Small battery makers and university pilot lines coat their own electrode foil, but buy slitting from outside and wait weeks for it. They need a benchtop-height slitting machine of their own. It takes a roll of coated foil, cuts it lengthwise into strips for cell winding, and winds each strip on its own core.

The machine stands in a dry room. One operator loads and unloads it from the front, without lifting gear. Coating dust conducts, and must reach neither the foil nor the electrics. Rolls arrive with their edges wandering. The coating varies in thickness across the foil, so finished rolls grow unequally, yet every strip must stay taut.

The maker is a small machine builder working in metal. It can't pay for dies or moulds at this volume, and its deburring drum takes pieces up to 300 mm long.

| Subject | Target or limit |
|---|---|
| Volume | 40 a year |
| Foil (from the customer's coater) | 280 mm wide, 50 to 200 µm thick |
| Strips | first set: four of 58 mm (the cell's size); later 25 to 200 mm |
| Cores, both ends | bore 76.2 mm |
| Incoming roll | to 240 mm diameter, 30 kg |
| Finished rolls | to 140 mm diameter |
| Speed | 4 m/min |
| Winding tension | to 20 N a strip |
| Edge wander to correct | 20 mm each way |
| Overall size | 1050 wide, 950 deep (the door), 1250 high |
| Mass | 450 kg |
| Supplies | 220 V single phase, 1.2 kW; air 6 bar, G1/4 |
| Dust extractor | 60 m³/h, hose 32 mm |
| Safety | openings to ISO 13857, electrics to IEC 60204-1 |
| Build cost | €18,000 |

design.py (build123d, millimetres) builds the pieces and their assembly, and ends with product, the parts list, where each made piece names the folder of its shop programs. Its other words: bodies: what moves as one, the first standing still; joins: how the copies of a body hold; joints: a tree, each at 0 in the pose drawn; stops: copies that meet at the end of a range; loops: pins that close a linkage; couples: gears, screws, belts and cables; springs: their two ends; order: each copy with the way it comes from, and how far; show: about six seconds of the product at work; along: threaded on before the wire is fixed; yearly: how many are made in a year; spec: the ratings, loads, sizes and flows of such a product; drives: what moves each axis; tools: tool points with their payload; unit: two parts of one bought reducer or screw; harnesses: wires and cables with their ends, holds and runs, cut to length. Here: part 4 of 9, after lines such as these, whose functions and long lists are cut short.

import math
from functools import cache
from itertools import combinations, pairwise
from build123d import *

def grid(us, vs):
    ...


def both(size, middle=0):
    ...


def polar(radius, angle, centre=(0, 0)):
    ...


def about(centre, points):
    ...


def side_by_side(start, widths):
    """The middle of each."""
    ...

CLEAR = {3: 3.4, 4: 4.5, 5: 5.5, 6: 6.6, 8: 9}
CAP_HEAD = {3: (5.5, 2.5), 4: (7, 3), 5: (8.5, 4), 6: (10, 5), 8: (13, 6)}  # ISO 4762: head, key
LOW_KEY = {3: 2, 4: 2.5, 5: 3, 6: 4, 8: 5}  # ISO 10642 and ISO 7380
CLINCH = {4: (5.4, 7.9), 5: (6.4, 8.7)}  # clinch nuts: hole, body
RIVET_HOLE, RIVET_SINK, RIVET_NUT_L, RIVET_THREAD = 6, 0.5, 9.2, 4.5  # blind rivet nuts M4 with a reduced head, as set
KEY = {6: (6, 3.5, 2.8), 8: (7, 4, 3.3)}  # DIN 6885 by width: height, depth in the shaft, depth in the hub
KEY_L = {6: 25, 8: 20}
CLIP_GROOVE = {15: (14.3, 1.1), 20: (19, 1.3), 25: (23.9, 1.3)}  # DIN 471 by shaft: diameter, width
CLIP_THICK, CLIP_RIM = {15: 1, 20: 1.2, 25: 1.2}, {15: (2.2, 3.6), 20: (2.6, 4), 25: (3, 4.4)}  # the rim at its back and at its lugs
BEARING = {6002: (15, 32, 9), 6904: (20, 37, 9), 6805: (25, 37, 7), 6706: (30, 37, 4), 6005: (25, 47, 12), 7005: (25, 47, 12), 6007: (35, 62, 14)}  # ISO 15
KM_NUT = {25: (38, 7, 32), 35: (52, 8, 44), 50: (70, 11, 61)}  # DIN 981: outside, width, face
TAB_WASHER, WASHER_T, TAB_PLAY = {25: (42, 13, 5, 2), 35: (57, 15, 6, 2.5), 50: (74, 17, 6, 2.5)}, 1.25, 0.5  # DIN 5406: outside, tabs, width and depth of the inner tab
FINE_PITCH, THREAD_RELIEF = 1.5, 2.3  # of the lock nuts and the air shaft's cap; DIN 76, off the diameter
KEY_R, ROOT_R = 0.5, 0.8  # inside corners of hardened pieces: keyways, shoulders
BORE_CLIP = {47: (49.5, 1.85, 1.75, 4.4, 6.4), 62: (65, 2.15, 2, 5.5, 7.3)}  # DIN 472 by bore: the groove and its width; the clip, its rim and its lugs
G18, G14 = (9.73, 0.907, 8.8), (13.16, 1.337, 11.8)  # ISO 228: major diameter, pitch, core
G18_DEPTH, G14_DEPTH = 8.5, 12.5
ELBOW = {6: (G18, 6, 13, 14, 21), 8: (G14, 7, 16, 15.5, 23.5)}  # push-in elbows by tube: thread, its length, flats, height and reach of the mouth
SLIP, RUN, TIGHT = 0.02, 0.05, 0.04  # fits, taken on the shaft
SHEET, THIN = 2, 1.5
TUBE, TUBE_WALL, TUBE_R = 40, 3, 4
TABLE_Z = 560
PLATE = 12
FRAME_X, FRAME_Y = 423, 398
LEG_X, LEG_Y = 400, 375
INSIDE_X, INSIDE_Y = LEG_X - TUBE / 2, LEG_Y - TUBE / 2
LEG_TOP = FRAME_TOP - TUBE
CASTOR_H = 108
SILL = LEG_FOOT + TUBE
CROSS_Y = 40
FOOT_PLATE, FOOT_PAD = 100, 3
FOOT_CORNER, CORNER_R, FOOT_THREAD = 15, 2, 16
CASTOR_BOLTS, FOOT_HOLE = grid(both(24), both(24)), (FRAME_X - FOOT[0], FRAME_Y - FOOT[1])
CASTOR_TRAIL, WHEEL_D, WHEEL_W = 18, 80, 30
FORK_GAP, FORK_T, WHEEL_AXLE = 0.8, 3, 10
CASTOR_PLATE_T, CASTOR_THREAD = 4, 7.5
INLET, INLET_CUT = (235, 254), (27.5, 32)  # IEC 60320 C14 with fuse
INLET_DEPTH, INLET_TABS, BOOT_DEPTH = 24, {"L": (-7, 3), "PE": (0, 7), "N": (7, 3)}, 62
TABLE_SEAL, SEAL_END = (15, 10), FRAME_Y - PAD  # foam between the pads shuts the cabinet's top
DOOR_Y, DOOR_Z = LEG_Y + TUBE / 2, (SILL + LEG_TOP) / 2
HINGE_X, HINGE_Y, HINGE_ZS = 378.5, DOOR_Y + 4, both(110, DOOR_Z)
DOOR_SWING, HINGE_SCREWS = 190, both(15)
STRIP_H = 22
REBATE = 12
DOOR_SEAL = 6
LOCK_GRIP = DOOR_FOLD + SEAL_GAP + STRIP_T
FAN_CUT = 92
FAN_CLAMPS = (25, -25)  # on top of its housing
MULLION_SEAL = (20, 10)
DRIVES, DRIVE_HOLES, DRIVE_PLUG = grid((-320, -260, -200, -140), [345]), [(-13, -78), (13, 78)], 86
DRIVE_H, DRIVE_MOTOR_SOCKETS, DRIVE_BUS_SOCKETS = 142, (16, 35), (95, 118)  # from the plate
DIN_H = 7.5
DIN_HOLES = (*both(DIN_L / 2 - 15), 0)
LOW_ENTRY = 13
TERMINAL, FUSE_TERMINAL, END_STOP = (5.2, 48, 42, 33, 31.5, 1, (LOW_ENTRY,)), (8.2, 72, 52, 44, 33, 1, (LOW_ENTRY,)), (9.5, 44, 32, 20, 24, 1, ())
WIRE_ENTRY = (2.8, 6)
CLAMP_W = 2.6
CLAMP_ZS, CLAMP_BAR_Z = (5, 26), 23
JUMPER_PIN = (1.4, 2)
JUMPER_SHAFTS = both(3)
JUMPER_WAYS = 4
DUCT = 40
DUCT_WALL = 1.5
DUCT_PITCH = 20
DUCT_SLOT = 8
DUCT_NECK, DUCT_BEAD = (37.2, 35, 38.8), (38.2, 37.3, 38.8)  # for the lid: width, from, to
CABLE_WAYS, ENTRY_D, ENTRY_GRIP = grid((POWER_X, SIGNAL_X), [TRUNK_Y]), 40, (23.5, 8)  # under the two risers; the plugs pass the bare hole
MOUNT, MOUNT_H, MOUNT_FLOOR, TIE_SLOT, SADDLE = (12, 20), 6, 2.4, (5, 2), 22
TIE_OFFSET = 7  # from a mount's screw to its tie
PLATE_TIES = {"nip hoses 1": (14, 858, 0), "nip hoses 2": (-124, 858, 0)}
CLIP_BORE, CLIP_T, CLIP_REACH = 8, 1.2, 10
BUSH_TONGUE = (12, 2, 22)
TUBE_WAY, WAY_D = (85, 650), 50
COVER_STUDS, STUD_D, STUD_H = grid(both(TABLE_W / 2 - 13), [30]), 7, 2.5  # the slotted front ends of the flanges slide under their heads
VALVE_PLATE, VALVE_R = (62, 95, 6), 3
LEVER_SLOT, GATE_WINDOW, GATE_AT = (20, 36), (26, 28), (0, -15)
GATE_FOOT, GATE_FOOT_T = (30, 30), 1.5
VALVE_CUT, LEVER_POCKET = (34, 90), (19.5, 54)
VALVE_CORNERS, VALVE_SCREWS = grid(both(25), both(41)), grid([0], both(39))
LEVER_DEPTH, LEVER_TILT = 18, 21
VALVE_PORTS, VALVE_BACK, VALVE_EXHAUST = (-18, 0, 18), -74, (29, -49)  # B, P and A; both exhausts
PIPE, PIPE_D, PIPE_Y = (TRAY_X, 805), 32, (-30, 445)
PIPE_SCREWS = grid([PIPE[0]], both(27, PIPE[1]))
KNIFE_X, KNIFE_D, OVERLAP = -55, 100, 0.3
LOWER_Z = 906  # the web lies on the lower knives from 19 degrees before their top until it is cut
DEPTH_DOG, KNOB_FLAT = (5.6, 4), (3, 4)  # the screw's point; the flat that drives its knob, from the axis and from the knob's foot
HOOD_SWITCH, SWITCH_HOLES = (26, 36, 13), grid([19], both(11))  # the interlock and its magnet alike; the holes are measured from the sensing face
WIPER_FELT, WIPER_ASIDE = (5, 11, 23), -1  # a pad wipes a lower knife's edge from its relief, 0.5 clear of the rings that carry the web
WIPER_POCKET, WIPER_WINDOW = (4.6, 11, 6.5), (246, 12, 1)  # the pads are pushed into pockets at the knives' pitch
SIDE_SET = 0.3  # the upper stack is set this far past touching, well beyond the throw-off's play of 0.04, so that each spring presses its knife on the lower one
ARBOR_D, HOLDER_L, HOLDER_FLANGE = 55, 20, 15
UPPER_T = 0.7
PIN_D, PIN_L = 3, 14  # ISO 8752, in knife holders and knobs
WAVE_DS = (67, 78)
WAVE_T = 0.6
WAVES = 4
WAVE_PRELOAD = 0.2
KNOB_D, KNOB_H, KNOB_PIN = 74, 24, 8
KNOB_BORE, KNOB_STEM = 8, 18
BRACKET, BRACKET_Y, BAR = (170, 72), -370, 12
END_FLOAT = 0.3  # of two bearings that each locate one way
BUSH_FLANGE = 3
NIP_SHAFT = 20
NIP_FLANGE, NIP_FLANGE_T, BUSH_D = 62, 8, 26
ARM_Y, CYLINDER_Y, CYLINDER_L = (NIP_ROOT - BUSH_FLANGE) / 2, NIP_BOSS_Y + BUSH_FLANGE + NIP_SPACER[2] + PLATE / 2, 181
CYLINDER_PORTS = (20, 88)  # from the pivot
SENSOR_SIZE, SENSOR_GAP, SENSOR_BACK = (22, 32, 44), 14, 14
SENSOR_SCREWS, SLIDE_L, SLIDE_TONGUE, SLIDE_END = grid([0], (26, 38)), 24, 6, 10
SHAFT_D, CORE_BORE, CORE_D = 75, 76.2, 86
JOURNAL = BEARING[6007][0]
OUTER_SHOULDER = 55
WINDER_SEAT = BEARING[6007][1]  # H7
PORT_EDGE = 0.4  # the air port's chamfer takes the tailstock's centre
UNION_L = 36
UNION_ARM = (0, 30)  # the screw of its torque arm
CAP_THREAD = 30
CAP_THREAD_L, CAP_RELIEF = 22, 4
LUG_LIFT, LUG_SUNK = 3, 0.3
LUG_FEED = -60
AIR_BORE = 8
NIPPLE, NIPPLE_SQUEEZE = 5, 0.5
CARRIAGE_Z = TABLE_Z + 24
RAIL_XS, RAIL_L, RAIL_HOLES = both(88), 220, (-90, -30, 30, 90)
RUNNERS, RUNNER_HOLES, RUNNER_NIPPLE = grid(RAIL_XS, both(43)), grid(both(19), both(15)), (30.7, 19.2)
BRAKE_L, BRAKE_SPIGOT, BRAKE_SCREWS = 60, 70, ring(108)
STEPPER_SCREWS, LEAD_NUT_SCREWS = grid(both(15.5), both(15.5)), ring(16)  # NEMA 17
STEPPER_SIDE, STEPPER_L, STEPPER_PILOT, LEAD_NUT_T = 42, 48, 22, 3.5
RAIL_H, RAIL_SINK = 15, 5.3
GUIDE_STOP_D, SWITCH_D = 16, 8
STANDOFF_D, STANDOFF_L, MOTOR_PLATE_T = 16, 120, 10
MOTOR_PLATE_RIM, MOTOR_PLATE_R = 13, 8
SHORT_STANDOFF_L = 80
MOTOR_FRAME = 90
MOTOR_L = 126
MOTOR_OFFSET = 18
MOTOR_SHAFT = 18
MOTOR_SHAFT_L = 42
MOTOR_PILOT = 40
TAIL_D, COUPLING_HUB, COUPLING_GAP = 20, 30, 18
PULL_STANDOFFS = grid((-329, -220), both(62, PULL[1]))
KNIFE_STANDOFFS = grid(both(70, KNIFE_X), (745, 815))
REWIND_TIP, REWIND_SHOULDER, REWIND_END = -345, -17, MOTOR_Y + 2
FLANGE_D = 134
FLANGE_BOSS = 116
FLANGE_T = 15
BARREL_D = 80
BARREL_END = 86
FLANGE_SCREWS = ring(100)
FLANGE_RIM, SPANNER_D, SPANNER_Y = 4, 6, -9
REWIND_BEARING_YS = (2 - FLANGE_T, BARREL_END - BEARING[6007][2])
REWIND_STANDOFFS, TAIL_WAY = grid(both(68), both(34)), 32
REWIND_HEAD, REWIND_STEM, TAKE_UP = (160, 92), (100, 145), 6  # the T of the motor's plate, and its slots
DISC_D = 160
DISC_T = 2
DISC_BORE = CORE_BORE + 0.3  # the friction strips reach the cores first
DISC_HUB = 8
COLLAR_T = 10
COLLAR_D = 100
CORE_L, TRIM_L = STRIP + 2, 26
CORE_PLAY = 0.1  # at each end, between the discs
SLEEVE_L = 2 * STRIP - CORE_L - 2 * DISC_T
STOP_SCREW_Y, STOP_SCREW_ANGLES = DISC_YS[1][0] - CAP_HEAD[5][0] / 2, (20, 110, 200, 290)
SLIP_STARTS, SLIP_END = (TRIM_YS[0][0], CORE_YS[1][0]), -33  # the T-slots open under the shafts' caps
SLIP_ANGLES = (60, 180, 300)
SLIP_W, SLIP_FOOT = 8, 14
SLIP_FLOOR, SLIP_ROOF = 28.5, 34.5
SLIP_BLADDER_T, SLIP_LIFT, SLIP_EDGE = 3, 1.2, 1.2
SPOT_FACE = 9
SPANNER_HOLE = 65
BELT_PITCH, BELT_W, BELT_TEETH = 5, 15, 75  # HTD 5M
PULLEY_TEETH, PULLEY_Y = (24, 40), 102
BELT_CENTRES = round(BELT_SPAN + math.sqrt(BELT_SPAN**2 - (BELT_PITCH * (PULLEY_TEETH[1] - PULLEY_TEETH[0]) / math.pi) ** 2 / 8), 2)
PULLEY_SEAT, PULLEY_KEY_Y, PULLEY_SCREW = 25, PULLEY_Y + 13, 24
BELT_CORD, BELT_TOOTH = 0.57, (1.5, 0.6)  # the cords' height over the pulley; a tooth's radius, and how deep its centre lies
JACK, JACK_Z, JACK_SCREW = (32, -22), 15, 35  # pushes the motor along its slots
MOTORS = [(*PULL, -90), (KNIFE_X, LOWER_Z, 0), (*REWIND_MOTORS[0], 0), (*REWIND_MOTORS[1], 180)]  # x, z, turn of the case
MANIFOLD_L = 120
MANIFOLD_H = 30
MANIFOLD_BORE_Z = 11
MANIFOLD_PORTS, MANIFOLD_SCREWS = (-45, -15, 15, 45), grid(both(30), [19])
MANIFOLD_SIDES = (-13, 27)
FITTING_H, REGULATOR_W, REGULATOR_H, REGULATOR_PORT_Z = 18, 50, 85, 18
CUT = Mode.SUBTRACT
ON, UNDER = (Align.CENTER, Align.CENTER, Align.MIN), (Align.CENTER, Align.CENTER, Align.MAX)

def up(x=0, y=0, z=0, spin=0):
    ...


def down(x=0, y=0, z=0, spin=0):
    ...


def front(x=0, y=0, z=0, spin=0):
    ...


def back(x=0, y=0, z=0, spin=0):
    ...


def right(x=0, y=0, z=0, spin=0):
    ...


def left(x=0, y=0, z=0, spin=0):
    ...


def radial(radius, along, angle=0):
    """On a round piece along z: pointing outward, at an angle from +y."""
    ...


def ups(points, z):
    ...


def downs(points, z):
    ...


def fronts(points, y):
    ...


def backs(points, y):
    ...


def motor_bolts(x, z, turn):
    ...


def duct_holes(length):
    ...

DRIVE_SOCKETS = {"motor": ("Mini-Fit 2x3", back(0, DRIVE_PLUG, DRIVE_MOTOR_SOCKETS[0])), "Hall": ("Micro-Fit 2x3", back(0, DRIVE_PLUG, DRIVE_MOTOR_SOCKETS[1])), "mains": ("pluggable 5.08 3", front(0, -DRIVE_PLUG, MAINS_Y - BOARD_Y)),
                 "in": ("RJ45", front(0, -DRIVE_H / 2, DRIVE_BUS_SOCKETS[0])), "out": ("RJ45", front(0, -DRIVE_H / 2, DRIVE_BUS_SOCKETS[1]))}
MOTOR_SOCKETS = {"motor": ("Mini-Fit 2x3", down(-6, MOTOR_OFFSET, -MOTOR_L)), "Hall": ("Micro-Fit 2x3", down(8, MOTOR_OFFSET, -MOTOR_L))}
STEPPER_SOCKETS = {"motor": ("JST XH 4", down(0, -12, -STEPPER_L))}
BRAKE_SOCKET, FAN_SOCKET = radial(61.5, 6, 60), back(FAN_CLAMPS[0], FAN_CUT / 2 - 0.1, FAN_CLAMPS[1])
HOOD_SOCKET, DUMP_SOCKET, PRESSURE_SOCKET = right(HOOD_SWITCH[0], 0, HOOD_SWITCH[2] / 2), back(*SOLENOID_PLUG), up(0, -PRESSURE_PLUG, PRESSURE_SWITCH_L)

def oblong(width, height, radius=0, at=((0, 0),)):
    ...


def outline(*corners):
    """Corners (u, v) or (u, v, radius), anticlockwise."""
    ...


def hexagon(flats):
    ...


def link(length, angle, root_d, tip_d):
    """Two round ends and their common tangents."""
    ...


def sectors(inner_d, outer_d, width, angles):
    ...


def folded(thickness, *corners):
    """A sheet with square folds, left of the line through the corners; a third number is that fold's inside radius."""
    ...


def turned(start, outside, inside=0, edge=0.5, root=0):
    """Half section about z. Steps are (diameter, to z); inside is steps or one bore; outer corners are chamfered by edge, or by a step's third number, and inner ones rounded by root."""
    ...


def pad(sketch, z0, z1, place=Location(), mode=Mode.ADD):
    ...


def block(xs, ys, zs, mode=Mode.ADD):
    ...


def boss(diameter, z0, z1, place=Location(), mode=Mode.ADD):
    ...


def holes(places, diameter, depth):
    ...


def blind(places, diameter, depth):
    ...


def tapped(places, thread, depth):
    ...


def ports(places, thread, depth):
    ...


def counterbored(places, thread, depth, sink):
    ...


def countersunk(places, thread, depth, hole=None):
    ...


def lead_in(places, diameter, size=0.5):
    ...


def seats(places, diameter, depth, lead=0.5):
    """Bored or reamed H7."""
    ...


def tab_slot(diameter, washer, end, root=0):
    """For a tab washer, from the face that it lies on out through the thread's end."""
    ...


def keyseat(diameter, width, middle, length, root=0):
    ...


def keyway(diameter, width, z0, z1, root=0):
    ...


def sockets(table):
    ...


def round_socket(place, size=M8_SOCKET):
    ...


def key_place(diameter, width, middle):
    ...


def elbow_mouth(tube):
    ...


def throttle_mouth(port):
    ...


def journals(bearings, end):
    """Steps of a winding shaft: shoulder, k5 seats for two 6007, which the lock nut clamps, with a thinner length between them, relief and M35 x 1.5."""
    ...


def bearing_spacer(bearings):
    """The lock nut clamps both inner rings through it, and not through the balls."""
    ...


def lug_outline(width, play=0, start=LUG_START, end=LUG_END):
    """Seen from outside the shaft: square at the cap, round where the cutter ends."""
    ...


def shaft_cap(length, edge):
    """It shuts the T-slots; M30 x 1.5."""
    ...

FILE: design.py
def make_guide_stop():
    with BuildPart() as stop:
        revolve(turned(0, [(GUIDE_STOP_D, CARRIAGE_Z + PLATE - TABLE_Z)], CLEAR[6]), Axis.Z)
    return stop.part


# Rewinds


def slip_shaft(start):
    """For 76.2 cores; z is the product's y. M30 x 1.5 for the cap, two 6007, M35 x 1.5, the pulley's seat, G1/4. Bladders in three T-slots press friction strips into the cores."""
    nose = [(CAP_THREAD, start - 3, 1), (CAP_THREAD - THREAD_RELIEF, start)]
    with BuildPart() as shaft:
        revolve(turned(start - CAP_THREAD_L, [*nose, (SHAFT_D, REWIND_SHOULDER), *journals(REWIND_BEARING_YS, PULLEY_Y), (PULLEY_SEAT, REWIND_END)]), Axis.Z)
        tab_slot(JOURNAL, BARREL_END, PULLEY_Y)
        for angle in SLIP_ANGLES:
            pad(lug_outline(SLIP_W, 0, start, SLIP_END), SLIP_ROOF, SHAFT_D / 2 + 1, radial(0, 0, angle), CUT)
            pad(lug_outline(SLIP_FOOT, 0, start, SLIP_END), SLIP_FLOOR, SLIP_ROOF, radial(0, 0, angle), CUT)
        blind([up(z=REWIND_END)], AIR_BORE, REWIND_END - LUG_FEED + 6)
        holes([radial(SLIP_FLOOR, LUG_FEED, angle) for angle in SLIP_ANGLES], NIPPLE, SLIP_FLOOR - 2)
        ports([up(z=REWIND_END)], G14, G14_DEPTH)
        lead_in([up(z=REWIND_END)], G14[0], PORT_EDGE)
        keyseat(PULLEY_SEAT, 8, PULLEY_KEY_Y, KEY_L[8])
    return shaft.part


def make_upper_slip_shaft():
    return slip_shaft(SLIP_STARTS[0])


def make_lower_slip_shaft():
    return slip_shaft(SLIP_STARTS[1])


def make_upper_shaft_cap():
    return shaft_cap(SLIP_STARTS[0] - REWIND_TIP, 1)


def make_lower_shaft_cap():
    with BuildPart() as cap:
        add(shaft_cap(SLIP_STARTS[1] - REWIND_TIP, 1))
        screws = [radial(SHAFT_D / 2, STOP_SCREW_Y - REWIND_TIP, angle) for angle in STOP_SCREW_ANGLES]
        tapped(screws, 5, 12)
        holes(screws, SPOT_FACE, 0.5)
    return cap.part


def friction_strip(start):
    """It runs under all the cores, and is limber enough to bear in each, so that a core's torque goes with its width."""
    foot = SLIP_FLOOR + SLIP_BLADDER_T
    with BuildPart() as strip:
        pad(lug_outline(SLIP_FOOT - 0.6, 0.3, start, SLIP_END), 0, SLIP_ROOF - SLIP_LIFT - foot)
        pad(lug_outline(SLIP_W - 0.2, 0.3, start, SLIP_END), 0, SHAFT_D / 2 - LUG_SUNK - foot)
        chamfer(strip.edges().group_by(Axis.Z)[-1], SLIP_EDGE)
    return strip.part


def make_upper_friction_strip():
    return friction_strip(SLIP_STARTS[0])


def make_lower_friction_strip():
    return friction_strip(SLIP_STARTS[1])


def make_rewind_housing():
    """z is the product's y; H7 seats for two 6007, each of which locates the shaft one way."""
    seat, width = WINDER_SEAT, BEARING[6007][2]
    with BuildPart() as housing:
        revolve(turned(-FLANGE_T, [(FLANGE_BOSS, -FLANGE_RIM), (FLANGE_D, 0), (BARREL_D - SLIP, PLATE), (BARREL_D - 1, BARREL_END)], [(seat, 2 - FLANGE_T + width), (OUTER_SHOULDER, BARREL_END - width - END_FLOAT), (seat, BARREL_END)], 1), Axis.Z)
        tapped(ups(FLANGE_SCREWS, 0), 6, 9.5)
        blind([radial(FLANGE_BOSS / 2, SPANNER_Y, SPANNER_HOLE)], SPANNER_D, SPANNER_D)  # for a hook spanner
    return housing.part


def make_rewind_spacer():
    return bearing_spacer(REWIND_BEARING_YS)


def make_separator_disc():
    with BuildPart() as disc:
        revolve(turned(0, [(DISC_D, DISC_T)], DISC_BORE, 0), Axis.Z)
    return disc.part


def make_end_disc():  # its hub takes a set screw
    with BuildPart() as disc:
        revolve(turned(0, [(DISC_D, DISC_T), (CORE_D + 1, DISC_T + DISC_HUB)], SHAFT_D + 0.2, 0.3), Axis.Z)
        holes([radial(CORE_D / 2 + 1, DISC_T + DISC_HUB / 2, 270)], 4, 8)  # M4
    return disc.part


def make_shaft_collar():
    with BuildPart() as collar:
        revolve(turned(0, [(COLLAR_D, COLLAR_T)], SHAFT_D + 0.1), Axis.Z)
        holes([radial(COLLAR_D / 2, COLLAR_T / 2)], 6, 14)  # M6
    return collar.part


def core_tube(length):
    with BuildPart() as core:
        revolve(turned(CORE_PLAY, [(CORE_D, length - CORE_PLAY)], CORE_BORE), Axis.Z)
    return core.part


def make_strip_core():
    return core_tube(CORE_L)


def make_trim_core():
    return core_tube(TRIM_L)


def make_spacer_sleeve():
    return core_tube(SLEEVE_L)


# Drives and air


def standoff(length):
    with BuildPart() as body:
        revolve(turned(0, [(STANDOFF_D, length)]), Axis.Z)
        tapped([down(), up(z=length)], 6, 15)
    return body.part


def make_standoff():
    return standoff(STANDOFF_L)


def make_short_standoff():
    return standoff(SHORT_STANDOFF_L)


def motor_plate(motor, standoffs):
    """The origin is on the motor's shaft."""
    x, z, _ = motor
    us, vs = zip(*(standoffs + motor_bolts(*motor)))
    with BuildPart() as plate:
        with Locations((-x, -z)):
            pad(oblong(round(max(us) - min(us)) + 2 * MOTOR_PLATE_RIM, round(max(vs) - min(vs)) + 2 * MOTOR_PLATE_RIM, MOTOR_PLATE_R, [(round((max(us) + min(us)) / 2), round((max(vs) + min(vs)) / 2))]), 0, MOTOR_PLATE_T)
            holes(downs(standoffs, 0), CLEAR[6], MOTOR_PLATE_T)
            holes(downs(motor_bolts(*motor), 0), CLEAR[8], MOTOR_PLATE_T)
        seats([down()], MOTOR_PILOT, MOTOR_PLATE_T)
    return plate.part


def make_pull_motor_plate():
    return motor_plate(MOTORS[0], PULL_STANDOFFS)


def make_knife_motor_plate():
    with BuildPart() as plate:
        add(motor_plate(MOTORS[1], KNIFE_STANDOFFS))
        with Locations((-KNIFE_X, -LOWER_Z)):
            holes(downs([PIPE], 0), PIPE_D + 1, MOTOR_PLATE_T)
            holes(downs(PIPE_SCREWS + [tie[:2] for tie in PLATE_TIES.values()], 0), 4, MOTOR_PLATE_T)  # M4
    return plate.part


def make_rewind_motor_plate():  # the motor slides in its slots to tighten the belt
    (head_w, head_h), (stem_w, stem_l) = REWIND_HEAD, REWIND_STEM
    side = [(stem_w / 2, -stem_l), (stem_w / 2, -head_h / 2), (head_w / 2, -head_h / 2), (head_w / 2, head_h / 2)]
    with BuildPart() as plate:
        extrude(outline(*[(way * u, v, MOTOR_PLATE_R) for way in (1, -1) for u, v in side[::way]]), MOTOR_PLATE_T)
        holes(downs(REWIND_STANDOFFS, 0), CLEAR[6], MOTOR_PLATE_T)
        holes([down()], TAIL_WAY, MOTOR_PLATE_T)
        holes([down(*JACK)], CLEAR[5], MOTOR_PLATE_T)
        holes([down(*UNION_ARM)], 5, MOTOR_PLATE_T)  # M5, for the union's torque arm
        extrude(oblong(CLEAR[8], CLEAR[8] + TAKE_UP, CLEAR[8] / 2, motor_bolts(0, -BELT_CENTRES, 0)), MOTOR_PLATE_T, mode=CUT)
        extrude(oblong(MOTOR_PILOT + 1, MOTOR_PILOT + 1 + TAKE_UP, MOTOR_PILOT, [(0, -BELT_CENTRES)]), MOTOR_PLATE_T, mode=CUT)
    return plate.part


def make_jack_post():
    with BuildPart() as body:
        Box(BAR, BAR, JACK_Z + BAR / 2, align=ON)
        tapped([down()], 5, 7.5)
        holes([back(0, BAR / 2, JACK_Z)], 5, BAR)  # M5
    return body.part


def make_manifold():  # G1/4 in, four G1/8 out
    with BuildPart() as body:
        block(both(MANIFOLD_L / 2), MANIFOLD_SIDES, (0, MANIFOLD_H))
        inlet, outlets = [left(-MANIFOLD_L / 2, 0, MANIFOLD_BORE_Z)], [up(x, 0, MANIFOLD_H) for x in MANIFOLD_PORTS]
        blind(inlet, G14[2], MANIFOLD_L - 9)
        holes(inlet, G14[0], G14_DEPTH)
        holes(outlets, G18[2], MANIFOLD_H - MANIFOLD_BORE_Z)
        holes(outlets, G18[0], G18_DEPTH)
        holes(downs(MANIFOLD_SCREWS, 0), CLEAR[5], MANIFOLD_H)
    return body.part


# Standard parts


@cache
def make_cap_screw(d, length):  # ISO 4762
    head, key = CAP_HEAD[d]
    with BuildPart() as screw:
        revolve(turned(-length, [(d, 0), (head, d)], edge=d / 16), Axis.Z)
        pad(hexagon(key), 0.45 * d, d, mode=CUT)
    return screw.part


def make_hexagon_screw(d, length, flats, head):  # ISO 4017
    with BuildPart() as screw:
        revolve(turned(-length, [(d, head)], edge=d / 10), Axis.Z)
        pad(hexagon(flats), 0, head)
    return screw.part


@cache
def make_countersunk_screw(d, length):  # ISO 10642
    with BuildPart() as screw:
        revolve(Plane.XZ * outline((0, -length), (d / 2, -length), (d / 2, -0.62 * d), (1.12 * d, 0), (0, 0)), Axis.Z)
        pad(hexagon(LOW_KEY[d]), -0.4 * d, 0, mode=CUT)
    return screw.part


@cache
def make_button_screw(d, length):  # ISO 7380
    with BuildPart() as screw:
        revolve(Plane.XZ * outline((0, -length), (d / 2, -length), (d / 2, 0), (0.95 * d, 0), (0.95 * d, 0.55 * d, 0.48 * d), (0, 0.55 * d)), Axis.Z)
        pad(hexagon(LOW_KEY[d]), 0.2 * d, d, mode=CUT)
    return screw.part


@cache
def make_set_screw(d, length):  # ISO 4026
    with BuildPart() as screw:
        revolve(turned(-length, [(d, 0)], edge=d / 10), Axis.Z)
        pad(hexagon(d / 2), -0.4 * d, 0, mode=CUT)
    return screw.part


@cache
def make_nut(d, flats, height):
    with BuildPart() as nut:
        pad(hexagon(flats), 0, height)
        holes([down()], d, height)
    return nut.part


@cache
def make_km_nut(d):
    outside, width, face = KM_NUT[d]
    with BuildPart() as nut:
        revolve(Plane.XZ * outline((d / 2, 0), (face / 2, 0), (outside / 2, (outside - face) / 2 * math.tan(math.radians(30))), (outside / 2, width), (d / 2, width)), Axis.Z)
        with PolarLocations(outside / 2, 4, 45):
            Box(4, 5, 2 * width, mode=CUT)
    return nut.part


@cache
def make_tab_washer(d):
    """One tab is bent into a slot of the nut."""
    (outside, tabs, width, depth), (nut, _, face) = TAB_WASHER[d], KM_NUT[d]
    rise, slot = (outside - face) / 2 * math.tan(math.radians(25)), nut / 2 - 2
    with BuildPart() as washer:
        revolve(Plane.XZ * outline((d / 2, 0), (face / 2 - 0.5, 0), (outside / 2, rise), (outside / 2, rise + WASHER_T), (face / 2, WASHER_T), (d / 2, WASHER_T)), Axis.Z)
        pad(sectors(nut - 1, outside + 2, 180 / tabs, [45 + 360 * (k + 0.5) / tabs for k in range(tabs)]), 0, 6, mode=CUT)
        with Locations(Rot(0, 0, 45)):
            block((slot + WASHER_T, outside), both(4), (0, 6), CUT)
            block((slot, slot + WASHER_T), both(2.4), (WASHER_T, 6))
        block(both(width / 2 - 0.1), (d / 2 - depth, d / 2 + 1), (0, WASHER_T))
    return washer.part


@cache
def make_plain_ring(bore, outside, width):
    with BuildPart() as body:
        revolve(turned(0, [(outside, width)], bore, 0), Axis.Z)
    return body.part


def make_inner_ring(number):
    bore, outside, width = BEARING[number]
    return make_plain_ring(bore, bore + 0.32 * (outside - bore), width)


def make_outer_ring(number):
    bore, outside, width = BEARING[number]
    return make_plain_ring(bore + 0.32 * (outside - bore) + 0.1, outside, width)


@cache
def make_circlip(shaft):  # DIN 471
    groove, thick, (width, lug) = CLIP_GROOVE[shaft][0], CLIP_THICK[shaft], CLIP_RIM[shaft]
    with BuildPart() as clip:
        boss(groove + 1.6 * width, 0, thick, up(0, -0.2 * width))
        pad(sectors(groove - 1, groove + 2 * lug, 56, [90]), 0, thick)
        holes([down()], groove, thick)
        holes(downs([polar((groove + lug) / 2, angle) for angle in both(18, 90)], 0), 0.45 * lug, thick)
        block(both(0.4 * lug), (0, groove), (0, thick), CUT)
    return clip.part


def make_bore_circlip(bore):  # DIN 472
    groove, _, thick, width, lug = BORE_CLIP[bore]
    with BuildPart() as clip:
        boss(groove, 0, thick)
        holes([down(0, 0.2 * width)], groove - 1.6 * width, thick)
        pad(sectors(groove - 2 * lug, groove - 1, 50, [90]), 0, thick)
        holes(downs([polar((groove - lug) / 2 - 0.5, angle) for angle in both(18, 90)], 0), 2.5, thick)
        block(both(width), (0, groove), (0, thick), CUT)
    return clip.part


def make_e_clip():  # DIN 6799 6
    with BuildPart() as clip:
        add(make_plain_ring(6, 12, 0.7))
        block(both(1.5), (0, 12), (0, 0.7), CUT)
    return clip.part


@cache
def make_pin(d, length):  # ISO 2338
    with BuildPart() as pin:
        revolve(turned(0, [(d, length)], edge=0.3), Axis.Z)
    return pin.part


@cache
def make_spring_pin(d, length):  # ISO 8752, as fitted
    with BuildPart() as pin:
        revolve(turned(0, [(d + TIGHT, length)], 0.6 * d, 0.2), Axis.Z)
        block(both(0.15), (0, d), (0, length), CUT)
    return pin.part


@cache
def make_key(width, length):  # DIN 6885 A
    with BuildPart() as key:
        extrude(oblong(width, length, width / 2), KEY[width][0])
        chamfer(key.edges().filter_by(Plane.XY), KEY_R)
    return key.part


def make_thumb_screw(length):  # DIN 464 M5
    with BuildPart() as screw:
        revolve(turned(-length, [(5, 0), (10, 7.5), (20, 11.5)], edge=0.4), Axis.Z)
    return screw.part


def make_weld_stud(d, length):  # ISO 13918 PT
    with BuildPart() as stud:
        revolve(turned(0, [(d + 1.5, 0.8), (d, length)], edge=0), Axis.Z)
    return stud.part


def make_earth_stud():  # M5 x 12
    with BuildPart() as stud:
        revolve(turned(0, [(14, THIN), (5, 12)], edge=0), Axis.Z)
    return stud.part


@cache
def make_clinch_nut(d):
    hole, body = CLINCH[d]
    with BuildPart() as nut:
        revolve(turned(-0.9, [(hole, 0), (body, 2)], d, 0), Axis.Z)
    return nut.part


def make_rivet_nut():
    """As set: the head lies flush with z = 0, and the neck has folded to a collar behind the wall."""
    with BuildPart() as nut:
        revolve(turned(-RIVET_NUT_L, [(RIVET_HOLE, -TUBE_WALL - 1.2), (1.35 * RIVET_HOLE, -TUBE_WALL), (RIVET_HOLE, 0)], edge=0), Axis.Z)
        Cone(RIVET_HOLE / 2, RIVET_HOLE / 2 + RIVET_SINK, RIVET_SINK, align=UNDER)
        holes([up()], 4, RIVET_NUT_L)
        seats([up()], 4.7, RIVET_NUT_L - RIVET_THREAD)
    return nut.part


def make_wave_spring():
    """One turn; the drive pin stands in its gap."""
    (inner, outer), rise = WAVE_DS, HOLDER_L - HOLDER_FLANGE - SIDE_SET - UPPER_T - WAVE_T + WAVE_PRELOAD
    with BuildPart() as spring:
        for k in range(1, 8 * WAVES):
            with BuildSketch(Plane(up(spin=45 * k / WAVES - 90) * front())), Locations(((inner + outer) / 4, (WAVE_T + rise + rise * math.sin(k * math.pi / 4)) / 2)):
                Rectangle((outer - inner) / 2, WAVE_T)
        loft()
    return spring.part


def make_wiper_felt():  # wetted with alcohol, it wipes the coating off one lower knife
    with BuildPart() as felt, Locations((0, 0, WIPER_POCKET[2])):
        Box(*WIPER_FELT, align=UNDER)
    return felt.part


def make_flanged_bush():  # ISO 2795, 20 x 26 x 20
    with BuildPart() as bush:
        revolve(turned(-17, [(BUSH_D, 0), (32, BUSH_FLANGE - 0.1)], NIP_SHAFT, 0.3), Axis.Z)
    return bush.part


def make_shoulder_screw(d, length):  # ISO 7379
    thread, reach, head, height = {4: (3, 6, 7, 3), 8: (6, 11, 13, 5.5)}[d]
    with BuildPart() as screw:
        revolve(turned(-reach, [(thread, 0), (d - SLIP, length), (head, length + height)], edge=0.3), Axis.Z)
        pad(hexagon(d / 2), length + 0.45 * height, length + height, mode=CUT)
    return screw.part


def make_cover_stud():  # DIN 923 M5
    with BuildPart() as screw:
        revolve(turned(-7, [(5, 0), (STUD_D, STUD_H), (11, STUD_H + 2.7)], edge=0.3), Axis.Z)
        block(both(0.6), both(6), (STUD_H + 1.4, STUD_H + 2.7), CUT)
    return screw.part


def make_fork_pin():
    with BuildPart() as pin:
        revolve(turned(-19.5, [(7.97, -16.85), (6, -16.1), (7.97, 0), (12, 2.5)], edge=0.2), Axis.Z)
    return pin.part


@cache
def make_grommet(hole, bore, wall):
    with BuildPart() as grommet:
        revolve(turned(-wall - 2, [(hole + 1.2, -wall), (hole, 0), (hole + 5, 2)], bore, 0), Axis.Z)
    return grommet.part


def make_cable_entry():  # slit on one side; its foam collar closes round the bundle, grips it, and keeps the conductive dust out of the cabinet
    bore, grip = ENTRY_GRIP
    with BuildPart() as entry:
        add(make_grommet(ENTRY_D, ENTRY_D - 4, PLATE))
        revolve(turned(-PLATE - 2, [(ENTRY_D, grip - PLATE - 2)], bore, 0), Axis.Z)
    return entry.part


def make_cable_bush():  # the hoses are tied to the tongue behind the upright, the cables to the one in the pedestal
    (width, thick, length), bore = BUSH_TONGUE, WAY_D - 6
    with BuildPart() as bush:
        add(make_grommet(WAY_D, bore, PLATE))
        block(both(width / 2), (-bore / 2 - 1, thick - bore / 2), (0, length))
        block(both(width / 2), (bore / 2 - thick, bore / 2 + 1), (-PLATE - length, -PLATE))
    return bush.part


def make_line_clip():  # P-clip
    with BuildPart() as clip:
        eye = right(0, CLIP_REACH, CLIP_BORE / 2 + CLIP_T)
        pad(oblong(10, CLIP_REACH + 5, 2, [(0, (CLIP_REACH - 5) / 2)]), 0, 2 * CLIP_T)
        boss(CLIP_BORE + 2 * CLIP_T - 0.1, -5, 5, eye)
        boss(CLIP_BORE, -5, 5, eye, CUT)
        holes([down()], CLEAR[4], 2 * CLIP_T)
    return clip.part


def tie_bridge(x=0):
    """The bundle lies on it along x, and the tie passes through it there."""
    width, height = TIE_SLOT
    pad(oblong(MOUNT[0] + x, MOUNT[1], 2, [(x / 2, 0)]), 0, MOUNT_H)
    block(both(width / 2, x), both(MOUNT[1] / 2), (MOUNT_H - 1.2 - height, MOUNT_H - 1.2), CUT)


def make_tie_mount():
    with BuildPart() as mount:
        tie_bridge(TIE_OFFSET)
        counterbored([up(z=MOUNT_H)], 4, MOUNT_H, MOUNT_H - MOUNT_FLOOR)
    return mount.part


def make_cable_saddle():  # self-adhesive, for the sheets that may show no screw
    with BuildPart() as saddle:
        extrude(oblong(SADDLE, SADDLE, 2), 1.5)
        tie_bridge()
    return saddle.part


def make_foam_strip(length, width, thick):
    with BuildPart() as strip:
        Box(length, width, thick, align=ON)
    return strip.part


def make_table_seal():
    (width, thick), side, start = TABLE_SEAL, FRAME_X - TUBE + TUBE_R, CROSS_Y + TUBE / 2
    with BuildPart() as seal:
        block(both(side + width), (start - width, SEAL_END), (0, thick))
        block(both(side), (start, SEAL_END), (0, thick), CUT)
    return seal.part


def make_door_seal():
    with BuildPart() as seal:
        extrude(oblong(2 * INSIDE_X, LEG_TOP - SILL), DOOR_SEAL)
        extrude(oblong(2 * (INSIDE_X - REBATE), LEG_TOP - SILL - 2 * REBATE), DOOR_SEAL, mode=CUT)
        block(both(MULLION_SEAL[0] / 2), (LEG_TOP - STRIP_H - DOOR_Z, LEG_TOP - DOOR_Z), (0, DOOR_SEAL))
    return seal.part


@cache
def make_push_in_fitting(thread, flats, tube):
    with BuildPart() as fitting:
        revolve(turned(-6.5, [(thread[0], 0), (tube + 6, FITTING_H)], [(tube - 2, 3), (tube, FITTING_H)], 0), Axis.Z)
        pad(hexagon(flats), 0, 3)
        holes([up(z=3)], tube - 2, 3)
    return fitting.part


@cache
def make_cross_knob(diameter, height, push_on=False):
    with BuildPart() as knob:
        revolve(Plane.XZ * outline((0, 0.2), (7, 0.2), (7, height - 11), (9.5, height - 11, 1.5), (9.5, height + 9, 4), (0, height + 9)), Axis.Z)
        tip = diameter / 2
        arm = revolve(outline((0, 0), (tip, 0), (tip, 7.5, 5), (tip - 11, 7.5, 8), (tip - 17, 5, 4), (0, 5)), Axis.X, mode=Mode.PRIVATE)
        with Locations((0, 0, height)), PolarLocations(0, 4):
            add(arm)
        holes([down()], KNOB_BORE, KNOB_STEM + 1)
        if push_on:
            block((KNOB_FLAT[0], KNOB_BORE / 2 + 1), both(KNOB_BORE / 2), (KNOB_FLAT[1], KNOB_STEM + 1))
        else:
            holes([right(KNOB_BORE, 0, KNOB_PIN)], PIN_D, 2 * KNOB_BORE)
    return knob.part

# Units as sold


def make_castor_fork():
    """The wheel trails toward +x; the floor is z = 0."""
    with BuildPart() as fork:
        revolve(turned(CASTOR_H - 11, [(42, CASTOR_H - 6.05), (12, CASTOR_H - 2.95), (20, CASTOR_H - 0.5)], edge=0), Axis.Z)  # race and king pin
        side = outline((-22, CASTOR_H - 11), (-22, CASTOR_H - 30), (CASTOR_TRAIL - 28, 11, 29), (CASTOR_TRAIL + 30, 11, 29), (CASTOR_TRAIL + 30, CASTOR_H - 11, 2))
        cheek = WHEEL_W / 2 + FORK_GAP + FORK_T
        pad(side, *both(cheek), front())
        block(both(WHEEL_D), both(cheek - FORK_T), (0, CASTOR_H - 11 - FORK_T), CUT)
        axle = front(CASTOR_TRAIL, 0, WHEEL_D / 2)
        boss(WHEEL_AXLE, *both(cheek + 4), axle)
        for way in (axle, back(CASTOR_TRAIL, 0, WHEEL_D / 2)):
            pad(hexagon(13), cheek, cheek + 3, way)
    return fork.part


def make_castor_plate():
    with BuildPart() as plate:
        pad(oblong(60, 60, 6), CASTOR_H - CASTOR_PLATE_T, CASTOR_H)
        boss(42, CASTOR_H - 6, CASTOR_H)
        for diameter, depth in ((12.1, 6), (21, 3)):
            holes([up(z=CASTOR_H)], diameter, depth)
        holes(ups(CASTOR_BOLTS, CASTOR_H), CLEAR[6], CASTOR_PLATE_T)
    return plate.part


def make_castor_wheel():
    with BuildPart() as wheel:
        Cylinder(WHEEL_D / 2, WHEEL_W)
        fillet(wheel.edges().filter_by(GeomType.CIRCLE), 6)
        Cylinder(10, WHEEL_W + 2 * FORK_GAP - 0.4)
        Cylinder(WHEEL_AXLE / 2 + 0.05, WHEEL_D, mode=CUT)
    return wheel.part


def make_levelling_foot():  # M16
    with BuildPart() as foot:
        revolve(Plane.XZ * outline((0, FOOT_PAD), (25, FOOT_PAD, 1), (25, 8, 2), (9, 30), (9, 35), (8, 35), (8, 135), (0, 135)), Axis.Z)
        pad(hexagon(22), 34, 47)
    return foot.part


def make_frame_leaf():
    with BuildPart() as leaf:
        block((0, 30), (-4, -2), both(25))
        countersunk(backs(grid([LEG_X - HINGE_X], HINGE_SCREWS), -2), 4, SHEET)
        boss(7.9, -25, 25)
        block(both(4.5), both(5), both(10.05), CUT)
        boss(4, -25, 25)
    return leaf.part


def make_door_leaf():
    with BuildPart() as leaf:
        block((-22, -4.5), (-4, -2), both(25))
        block((-4.5, 0), (-4, -2), both(10))
        boss(7.9, -10, 10)
        boss(4.1, -10, 10, mode=CUT)
    return leaf.part


def make_lock_body():
    with BuildPart() as body:
        revolve(turned(0.1 - LOCK_GRIP, [(19, 0), (24, 3)], [(12.1, 0.9), (15.2, 3)]), Axis.Z)
    return body.part


def make_lock_plug():
    with BuildPart() as plug:
        revolve(turned(-LOCK_GRIP, [(12, 1), (15, 3)], edge=0), Axis.Z)
        pad(oblong(8, 8), -LOCK_GRIP - 1.9, -LOCK_GRIP)
        holes([down(z=-LOCK_GRIP - 2)], 5, 11)
        block(both(1), both(4), (-2, 3), CUT)  # keyway
    return plug.part


def make_lock_cam():  # its ramp draws the door in on to the seal
    face, rear, ramp = -LOCK_GRIP, -LOCK_GRIP - 2, [(-7, 0), (0, 0), (16, -3)]
    with BuildPart() as cam:
        pad(oblong(14, 21, 5, [(0, 3.5)]), rear, face)
        pad(outline(*about((0, rear), ramp), *about((0, face), ramp[::-1])), -28, -10, front())
        pad(oblong(8.1, 8.1), rear, face, mode=CUT)
    return cam.part


def make_filter_fan(depth):
    with BuildPart() as fan:
        extrude(oblong(116.5, 116.5, 6), 12)
        pad(oblong(FAN_CUT - 0.2, FAN_CUT - 0.2, 3), -depth, 0)
        pad(oblong(84, 5, 0, grid([0], range(-33, 34, 11))), 0, 12, mode=CUT)  # louvres
        pad(sectors(30, 80, 84, range(45, 360, 90)), -depth, 0, mode=CUT)
        block(both(FAN_CUT / 2 + 0.5), both(10), (-THIN - 2, -THIN))  # barbs
        if depth > -FAN_CLAMPS[1]:
            holes([FAN_SOCKET * Pos(x) for x in (0, *both(5))], *WIRE_ENTRY)
    return fan.part


def make_mains_inlet():
    width, height = INLET_CUT
    with BuildPart() as inlet:
        extrude(oblong(30.5, 35, 1.5), 1.5)
        pad(oblong(width - 0.2, height - 0.2, 2), -INLET_DEPTH, 0)
        block(both(width / 2 + 0.5), both(5), (-SHEET - 2, -SHEET))  # barbs
        pad(outline((-12, -3), (12, -3), (12, 8), (7, 13), (-7, 13), (-12, 8)), -15, 2, mode=CUT)
        pad(oblong(2, 4, 0, INLET_TABS.values()), -INLET_DEPTH, -1)
        pad(oblong(0.8, 4.8, 0, INLET_TABS.values()), -INLET_DEPTH - 8, -INLET_DEPTH)  # tabs 4.8 x 0.8
        pad(oblong(22, 8, 0, [(0, -10)]), 1, 2, mode=CUT)  # fuse drawer
    return inlet.part


def make_inlet_boot():  # covers the tabs that stay live with the isolator off
    width, height = INLET_CUT
    with BuildPart() as boot:
        pad(oblong(width + 2.4, height + 2.4, 3.5), -BOOT_DEPTH, -6)
        pad(oblong(width - 1.7, height - 1.7, 2), 1.5 - BOOT_DEPTH, -6, mode=CUT)
        pad(oblong(7.5, 12, 3.5, [(0, 5)]), -BOOT_DEPTH, -6, mode=CUT)
    return boot.part


def make_motor_drive():
    with BuildPart() as drive:
        block(both(20), both(84), (0, 4))
        block(both(20), both(DRIVE_H / 2), (4, 135))
        holes([down(-x, z) for x, z in DRIVE_HOLES], 5, 4)
        block(both(9), both(DRIVE_PLUG), (4, 44))
        sockets(DRIVE_SOCKETS)  # motor above, mains and bus below
        for z in range(14, 124, 8):  # heat sink
            block((11, 20), both(DRIVE_H / 2), (z, z + 5), CUT)
        pad(oblong(24, 12, 1, [(0, 52)]), 134, 135, mode=CUT)  # display
    return drive.part


def make_din_rail(length):  # EN 60715, 35 x 7.5
    with BuildPart() as rail:
        block(both(length / 2), both(13.5), (0, DIN_H))
        block(both(length / 2), both(17.5), (DIN_H - 1, DIN_H))
        block(both(length / 2), both(12.5), (1, DIN_H), CUT)
        holes([down(x) for x in DIN_HOLES], CLEAR[4], 1)
    return rail.part


@cache
def make_rail_device(width, height, depth, nose, shoulder, ways, tiers):
    """z = 0 is the rail's face."""
    with BuildPart() as device:
        block(both(width / 2), both(height / 2), (-4, shoulder))
        block(both(width / 2), both(nose / 2), (shoulder, depth))
        block(both(width), both(17.5), (-1, 0), CUT)
        block(both(width), both(17), (-4, 0), CUT)
        poles, rows = side_by_side(-width / 2, [width / ways] * ways), max(len(tiers), 1)
        for y in side_by_side(nose / 2, [(height - nose) / 2 / rows] * rows):
            holes(ups(grid(poles, both(y)), shoulder), 4, 4)  # terminal screws
        for z in tiers:
            holes(fronts(grid(poles, [z]), -height / 2) + backs(grid(poles, [z]), height / 2), *WIRE_ENTRY)
    return device.part


def make_terminal(device):
    with BuildPart() as housing:
        add(make_rail_device(*device))
        block(both(CLAMP_W / 2), both(device[1] / 2), CLAMP_ZS, CUT)
        block(both(CLAMP_W / 2), both(device[3] / 2), (CLAMP_ZS[0], CLAMP_BAR_Z))  # between the yokes
        pad(oblong(*JUMPER_PIN, 0, grid([0], JUMPER_SHAFTS)), CLAMP_ZS[1], device[2], mode=CUT)
    return housing.part


def make_terminal_clamps(device):  # both clamping yokes and what joins them
    with BuildPart() as clamps:
        block(both(CLAMP_W / 2), both(device[1] / 2), CLAMP_ZS)
        block(both(CLAMP_W / 2), both(device[3] / 2), (CLAMP_ZS[0], CLAMP_BAR_Z), CUT)
        pad(oblong(*JUMPER_PIN, 0, grid([0], JUMPER_SHAFTS)), *CLAMP_ZS, mode=CUT)
        holes([front(0, -device[1] / 2, LOW_ENTRY), back(0, device[1] / 2, LOW_ENTRY)], *WIRE_ENTRY)
    return clamps.part


def make_jumper():  # joins every second terminal
    pins, top = [(-2 * TERMINAL[0] * k, 0) for k in range(JUMPER_WAYS)], TERMINAL[2]
    with BuildPart() as comb:
        block((pins[-1][0] - 2, 2), both(1.5), (top, top + 4))
        pad(oblong(*JUMPER_PIN, 0, pins), CLAMP_BAR_Z, top)
    return comb.part


def make_wiring_duct(length, *mouths):
    """At each mouth, (x, side), the fingers are broken out for a duct that meets it, or for cables that leave in a wide bend."""
    with BuildPart() as duct:
        for width, z0, z1 in ((DUCT, 0, DUCT_NECK[1]), DUCT_NECK, DUCT_BEAD):
            block(both(length / 2), both(width / 2), (z0, z1))
        block(both(length / 2), both(DUCT / 2 - DUCT_WALL), (DUCT_WALL, DUCT_NECK[1] - DUCT_WALL), CUT)
        block(both(length / 2), both(DUCT_NECK[0] / 2 - 1.2), (DUCT_WALL, DUCT), CUT)
        pad(oblong(DUCT_SLOT, DUCT, 0, [(x - length / 2, 0) for x in range(0, int(length) + 1, DUCT_PITCH)]), 4, DUCT, mode=CUT)
        for x, side in mouths:
            first, last = (DUCT_PITCH * nearest((end + length / 2) / DUCT_PITCH) - length / 2 for nearest, end in zip((math.floor, math.ceil), both(DUCT / 2, x)))
            block((first, last), (0, side * DUCT), (4, DUCT), CUT)
        holes(downs(duct_holes(length), 0), CLEAR[4], DUCT_WALL)
    return duct.part


@cache
def make_duct_lid(length):
    with BuildPart() as lid:
        block(both(length / 2), both(DUCT / 2), (DUCT_NECK[1] + 0.5, DUCT))
        for width, z0, z1 in (DUCT_NECK, DUCT_BEAD):
            block(both(length / 2), both(width / 2), (z0, z1), CUT)
    return lid.part


def make_gearmotor_case():
    centre = [(0, MOTOR_OFFSET)]
    with BuildPart() as case:
        pad(oblong(MOTOR_FRAME, MOTOR_FRAME, 6, centre), -64, 0)
        pad(oblong(88, 88, 18, centre), -114, -64)
        pad(oblong(30, 20, 3, centre), -MOTOR_L, -114)
        sockets(MOTOR_SOCKETS)
        boss(MOTOR_PILOT - SLIP, 0, 4)
        holes([up(z=4)], MOTOR_SHAFT + 0.1, 34)
        holes(ups(motor_bolts(0, 0, 0), 0), 8, 16)
    return case.part


def make_gearmotor_shaft():
    with BuildPart() as shaft:
        revolve(turned(-29.9, [(MOTOR_SHAFT, MOTOR_SHAFT_L)]), Axis.Z)
        pad(oblong(6, 25, 3), 0, KEY[6][0], key_place(MOTOR_SHAFT, 6, MOTOR_SHAFT_L - 15))
    return shaft.part


def make_coupling_hub(bore):  # size 24
    with BuildPart() as hub:
        revolve(turned(0, [(55, COUPLING_HUB)], bore, 0), Axis.Z)
        pad(sectors(28, 55, 40, (90, 210, 330)), COUPLING_HUB, COUPLING_HUB + COUPLING_GAP - 2)
        keyway(bore, 6, 0, COUPLING_HUB)
        holes([radial(27.5, COUPLING_HUB / 2, 90)], 5, 20)
    return hub.part


def make_coupling_spider():
    with BuildPart() as spider:
        revolve(turned(0, [(54, COUPLING_GAP)], 22, 0), Axis.Z)
        pad(sectors(27.8, 60, 40, range(30, 360, 60)), 0, COUPLING_GAP, mode=CUT)
    return spider.part


def pulley_radius(teeth):
    return BELT_PITCH * teeth / math.tau - BELT_CORD


def make_pulley(teeth, bore, key, hub, phase=0, flange=0):
    radius = pulley_radius(teeth)
    with BuildPart() as pulley:
        with BuildSketch():
            Circle(radius)
            with PolarLocations(radius - BELT_TOOTH[1], teeth, 360 * phase / teeth):
                Circle(BELT_TOOTH[0] + RUN, mode=CUT)
        extrude(amount=BELT_W + 5)
        if flange:
            for z in (0, BELT_W + 5 - flange):
                boss(2 * radius + 6, z, z + flange)
        boss(hub, BELT_W + 5, 28)
        holes([down()], bore, 28)
        keyway(bore, key, 0, 28)
        holes([radial(hub / 2, PULLEY_SCREW, 90)], 5, hub / 2 - 5)
    return pulley.part


def make_belt():
    small, large = (2 * pulley_radius(teeth) for teeth in PULLEY_TEETH)
    cords = link(BELT_CENTRES, -90, large + 2 * BELT_CORD, small + 2 * BELT_CORD).wire()
    first = cords.param_at_point((0, large / 2 + BELT_CORD, 0))
    with BuildPart() as belt:
        extrude(link(BELT_CENTRES, -90, large + 3.5, small + 3.5), BELT_W)
        extrude(link(BELT_CENTRES, -90, large, small), BELT_W, mode=CUT)
        with Locations([cords @ u + (cords % u).rotate(Axis.Z, 90) * (BELT_CORD + BELT_TOOTH[1]) for u in ((first + k / BELT_TEETH) % 1 for k in range(BELT_TEETH))]):
            Cylinder(BELT_TOOTH[0], BELT_W, align=ON)
    return belt.part


def make_union_rotor():  # G1/4
    with BuildPart() as rotor:
        revolve(turned(-10, [(G14[0], 0), (12, 28)], edge=0), Axis.Z)
        pad(hexagon(17), 0, 7)
        holes([up(z=28)], 6, 38)
    return rotor.part


def make_union_body():
    with BuildPart() as body:
        revolve(turned(9, [(28, UNION_L)], [(12.1, 28.1), (G18[0], UNION_L)]), Axis.Z)
        pad(folded(2, (12, 12), (22, 12, 0.5), (22, -2, 0.5), (37, -2)), -6, 6, right())  # torque arm
        holes([up(*UNION_ARM)], CLEAR[5], 2)
    return body.part


def make_push_in_elbow(tube):
    """The tube goes in from +x."""
    thread, length, flats, height, reach = ELBOW[tube]
    with BuildPart() as elbow:
        revolve(turned(-length, [(thread[0], 0), (flats - 0.5, height + flats / 2, 0.8)], edge=0), Axis.Z)
        pad(hexagon(flats), 0, 5)
        boss(tube + 5, 0, reach, right(z=height))
        holes([down(z=-length)], 0.7 * tube, length + height + 0.4 * tube)
        for diameter, depth in ((tube, reach - 5), (0.65 * tube, reach)):
            holes([elbow_mouth(tube)], diameter, depth)
    return elbow.part


def make_bladder(slot, thick, start, end, plug):
    middle, wall = [(0, (start + end) / 2)], (thick - 1) / 2
    with BuildPart() as bladder:
        extrude(oblong(slot - 0.6, end - start, 3, middle), thick)
        boss(NIPPLE + NIPPLE_SQUEEZE, -8, 0, up(0, LUG_FEED))
        pad(oblong(slot - 0.6 - 2 * wall, end - start - 2 * plug, 3, middle), wall, thick - wall, mode=CUT)
        holes([down(0, LUG_FEED, -8)], 2.5, 8 + thick / 2)
    return bladder.part


def make_brake_stator():
    with BuildPart() as stator:
        fins = [step for z in range(12, 48, 8) for step in ((124, z), (117, z + 4))]
        revolve(turned(-3, [(BRAKE_SPIGOT - SLIP, 0), *fins, (124, BRAKE_L)], 40.1), Axis.Z)
        holes(downs(BRAKE_SCREWS, 0), CLEAR[6], BRAKE_L)
        holes([up(0, 30, BRAKE_L)], 5, 10)
        round_socket(BRAKE_SOCKET)
    return stator.part


def make_brake_rotor():
    with BuildPart() as rotor:
        revolve(turned(0, [(40, BRAKE_L - 1)], TAIL_D), Axis.Z)
        keyway(TAIL_D, 6, 0, BRAKE_L)
    return rotor.part


def rail_section(play=0):
    half = [(7.5 + play, 0), (7.5 + play, 5), (5.5 + play, 7), (5.5 + play, 9.5), (7.5 + play, 11.5), (7.5 + play, 15 + play)]
    return outline(*half, *[(-u, v) for u, v in half[::-1]])


def make_guide_rail():  # rail 15
    with BuildPart() as rail:
        pad(rail_section(), *both(RAIL_L / 2), front())
        holes(ups(grid([0], RAIL_HOLES), RAIL_H), CLEAR[4], RAIL_H)
        holes(ups(grid([0], RAIL_HOLES), RAIL_H), 7.5, RAIL_SINK)
    return rail.part


def make_runner_block():  # flange block 15
    with BuildPart() as runner:
        block(both(16), both(30.7), (4.3, 23))
        block(both(23.5), both(19.7), (15.1, 24))
        pad(rail_section(0.05), -31, 31, front(), CUT)
        holes(ups(RUNNER_HOLES, 24), 5, 9)
        holes([back(0, *RUNNER_NIPPLE)], 4, 6)
    return runner.part


def make_grease_nipple():  # M4
    with BuildPart() as nipple:
        revolve(turned(-4, [(4, 3.5), (6, 7, 0.9)], 1.2, 0), Axis.Z)
        pad(hexagon(7), 0, 2)
        holes([up(z=2)], 1.2, 2)
    return nipple.part


def make_stepper_case():
    with BuildPart() as case:
        Box(42.3, 42.3, STEPPER_L, align=UNDER)
        chamfer(case.edges().filter_by(Axis.Z), 4.5)
        boss(22, 0, 2)
        holes([up(z=2)], 8.1, 32.1)
        holes(ups(STEPPER_SCREWS, 0), 3, 5.5)
        sockets(STEPPER_SOCKETS)
    return case.part


def make_lead_screw():  # Tr8 x 2
    with BuildPart() as screw:
        revolve(turned(-30, [(8, 100)]), Axis.Z)
    return screw.part


def make_lead_nut():
    with BuildPart() as nut:
        revolve(turned(-11.5, [(10.2, 0), (22, LEAD_NUT_T)], 8.05, 0), Axis.Z)
        holes(downs(LEAD_NUT_SCREWS, 0), 3.5, LEAD_NUT_T)
    return nut.part


def make_edge_sensor():  # the web passes along x; the beam lies 10 from the fork's throat
    width, height, length = SENSOR_SIZE
    with BuildPart() as sensor:
        pad(oblong(width, height, 3), 0, length)
        block(both(width), both(SENSOR_GAP / 2), (SENSOR_BACK, length), CUT)
        holes(backs(SENSOR_SCREWS, height / 2), 4, 7.5)
    return sensor.part


def make_hood_magnet():  # the sensing face is x = 0
    width, height, thick = HOOD_SWITCH
    with BuildPart() as switch:
        pad(oblong(width, height, CORNER_R, [(width / 2, 0)]), 0, thick)
        holes(downs(SWITCH_HOLES, 0), CLEAR[4], thick)
        holes(downs(SWITCH_HOLES, 0), 6.5, 1)
    return switch.part


def make_hood_switch():
    with BuildPart() as switch:
        add(make_hood_magnet())
        round_socket(HOOD_SOCKET)
    return switch.part


def make_cylinder_barrel():  # ISO 6432, 20 x 25; the origin is the rear pivot
    with BuildPart() as barrel:
        revolve(turned(12, [(27, 28), (21.3, 80), (27, 96), (22, 116)]), Axis.Z)
        pad(outline((-10, -10, 9), (10, -10, 9), (10, 13), (-10, 13)), -7.95, 7.95, right())
        holes([right(8)], 8.02, 16)
        holes([up(z=116)], 8.1, 86)
        for port in CYLINDER_PORTS:  # throttles with push-in mouths
            boss(14, 0, 22, radial(11, port))
            boss(11, -20, 0, throttle_mouth(port))
            holes([throttle_mouth(port)], 6, 14)
    return barrel.part


def make_cylinder_rod():  # run out, with its fork
    with BuildPart() as rod:
        boss(8, 60, CYLINDER_L - 32)
        block(both(8), both(8), (CYLINDER_L - 32, CYLINDER_L + 10))
        block(both(4), both(8), (CYLINDER_L - 16, CYLINDER_L + 10), CUT)
        holes([right(8, 0, CYLINDER_L)], 8, 16)
    return rod.part


def make_valve_body():
    """z = 0 is its plate's face."""
    thick = VALVE_PLATE[2]
    with BuildPart() as body:
        pad(oblong(30, 88, 3), -thick - 6, -thick)
        pad(oblong(30, 58, 2), -62, -thick)
        pad(oblong(*LEVER_POCKET, 1), -2 * LEVER_DEPTH, 0, mode=CUT)
        pad(oblong(*GATE_FOOT, 0, [GATE_AT]), -thick - GATE_FOOT_T, 0, mode=CUT)
        boss(4, -10, 10, right(z=-LEVER_DEPTH))
        holes(ups(VALVE_SCREWS, -thick), 4, 6)
        for y in VALVE_PORTS:  # push-in mouths
            boss(12, VALVE_BACK, -62, up(0, y))
        holes(downs(grid([0], VALVE_PORTS), VALVE_BACK), 6, 12)
        holes([radial(*VALVE_EXHAUST, angle) for angle in (0, 180)], G18[0], 8)
    return body.part


def make_silencer():  # G1/8, flat
    with BuildPart() as silencer:
        revolve(turned(-6, [(G18[0], 0), (11, 8, 1.5)], edge=0), Axis.Z)
        pad(hexagon(13), 0, 4)
        holes([down(z=-6)], 6, 12)
    return silencer.part


def make_blanking_plug():
    with BuildPart() as plug:
        revolve(turned(-12, [(6 + TIGHT, 1), (8, 16)]), Axis.Z)
    return plug.part
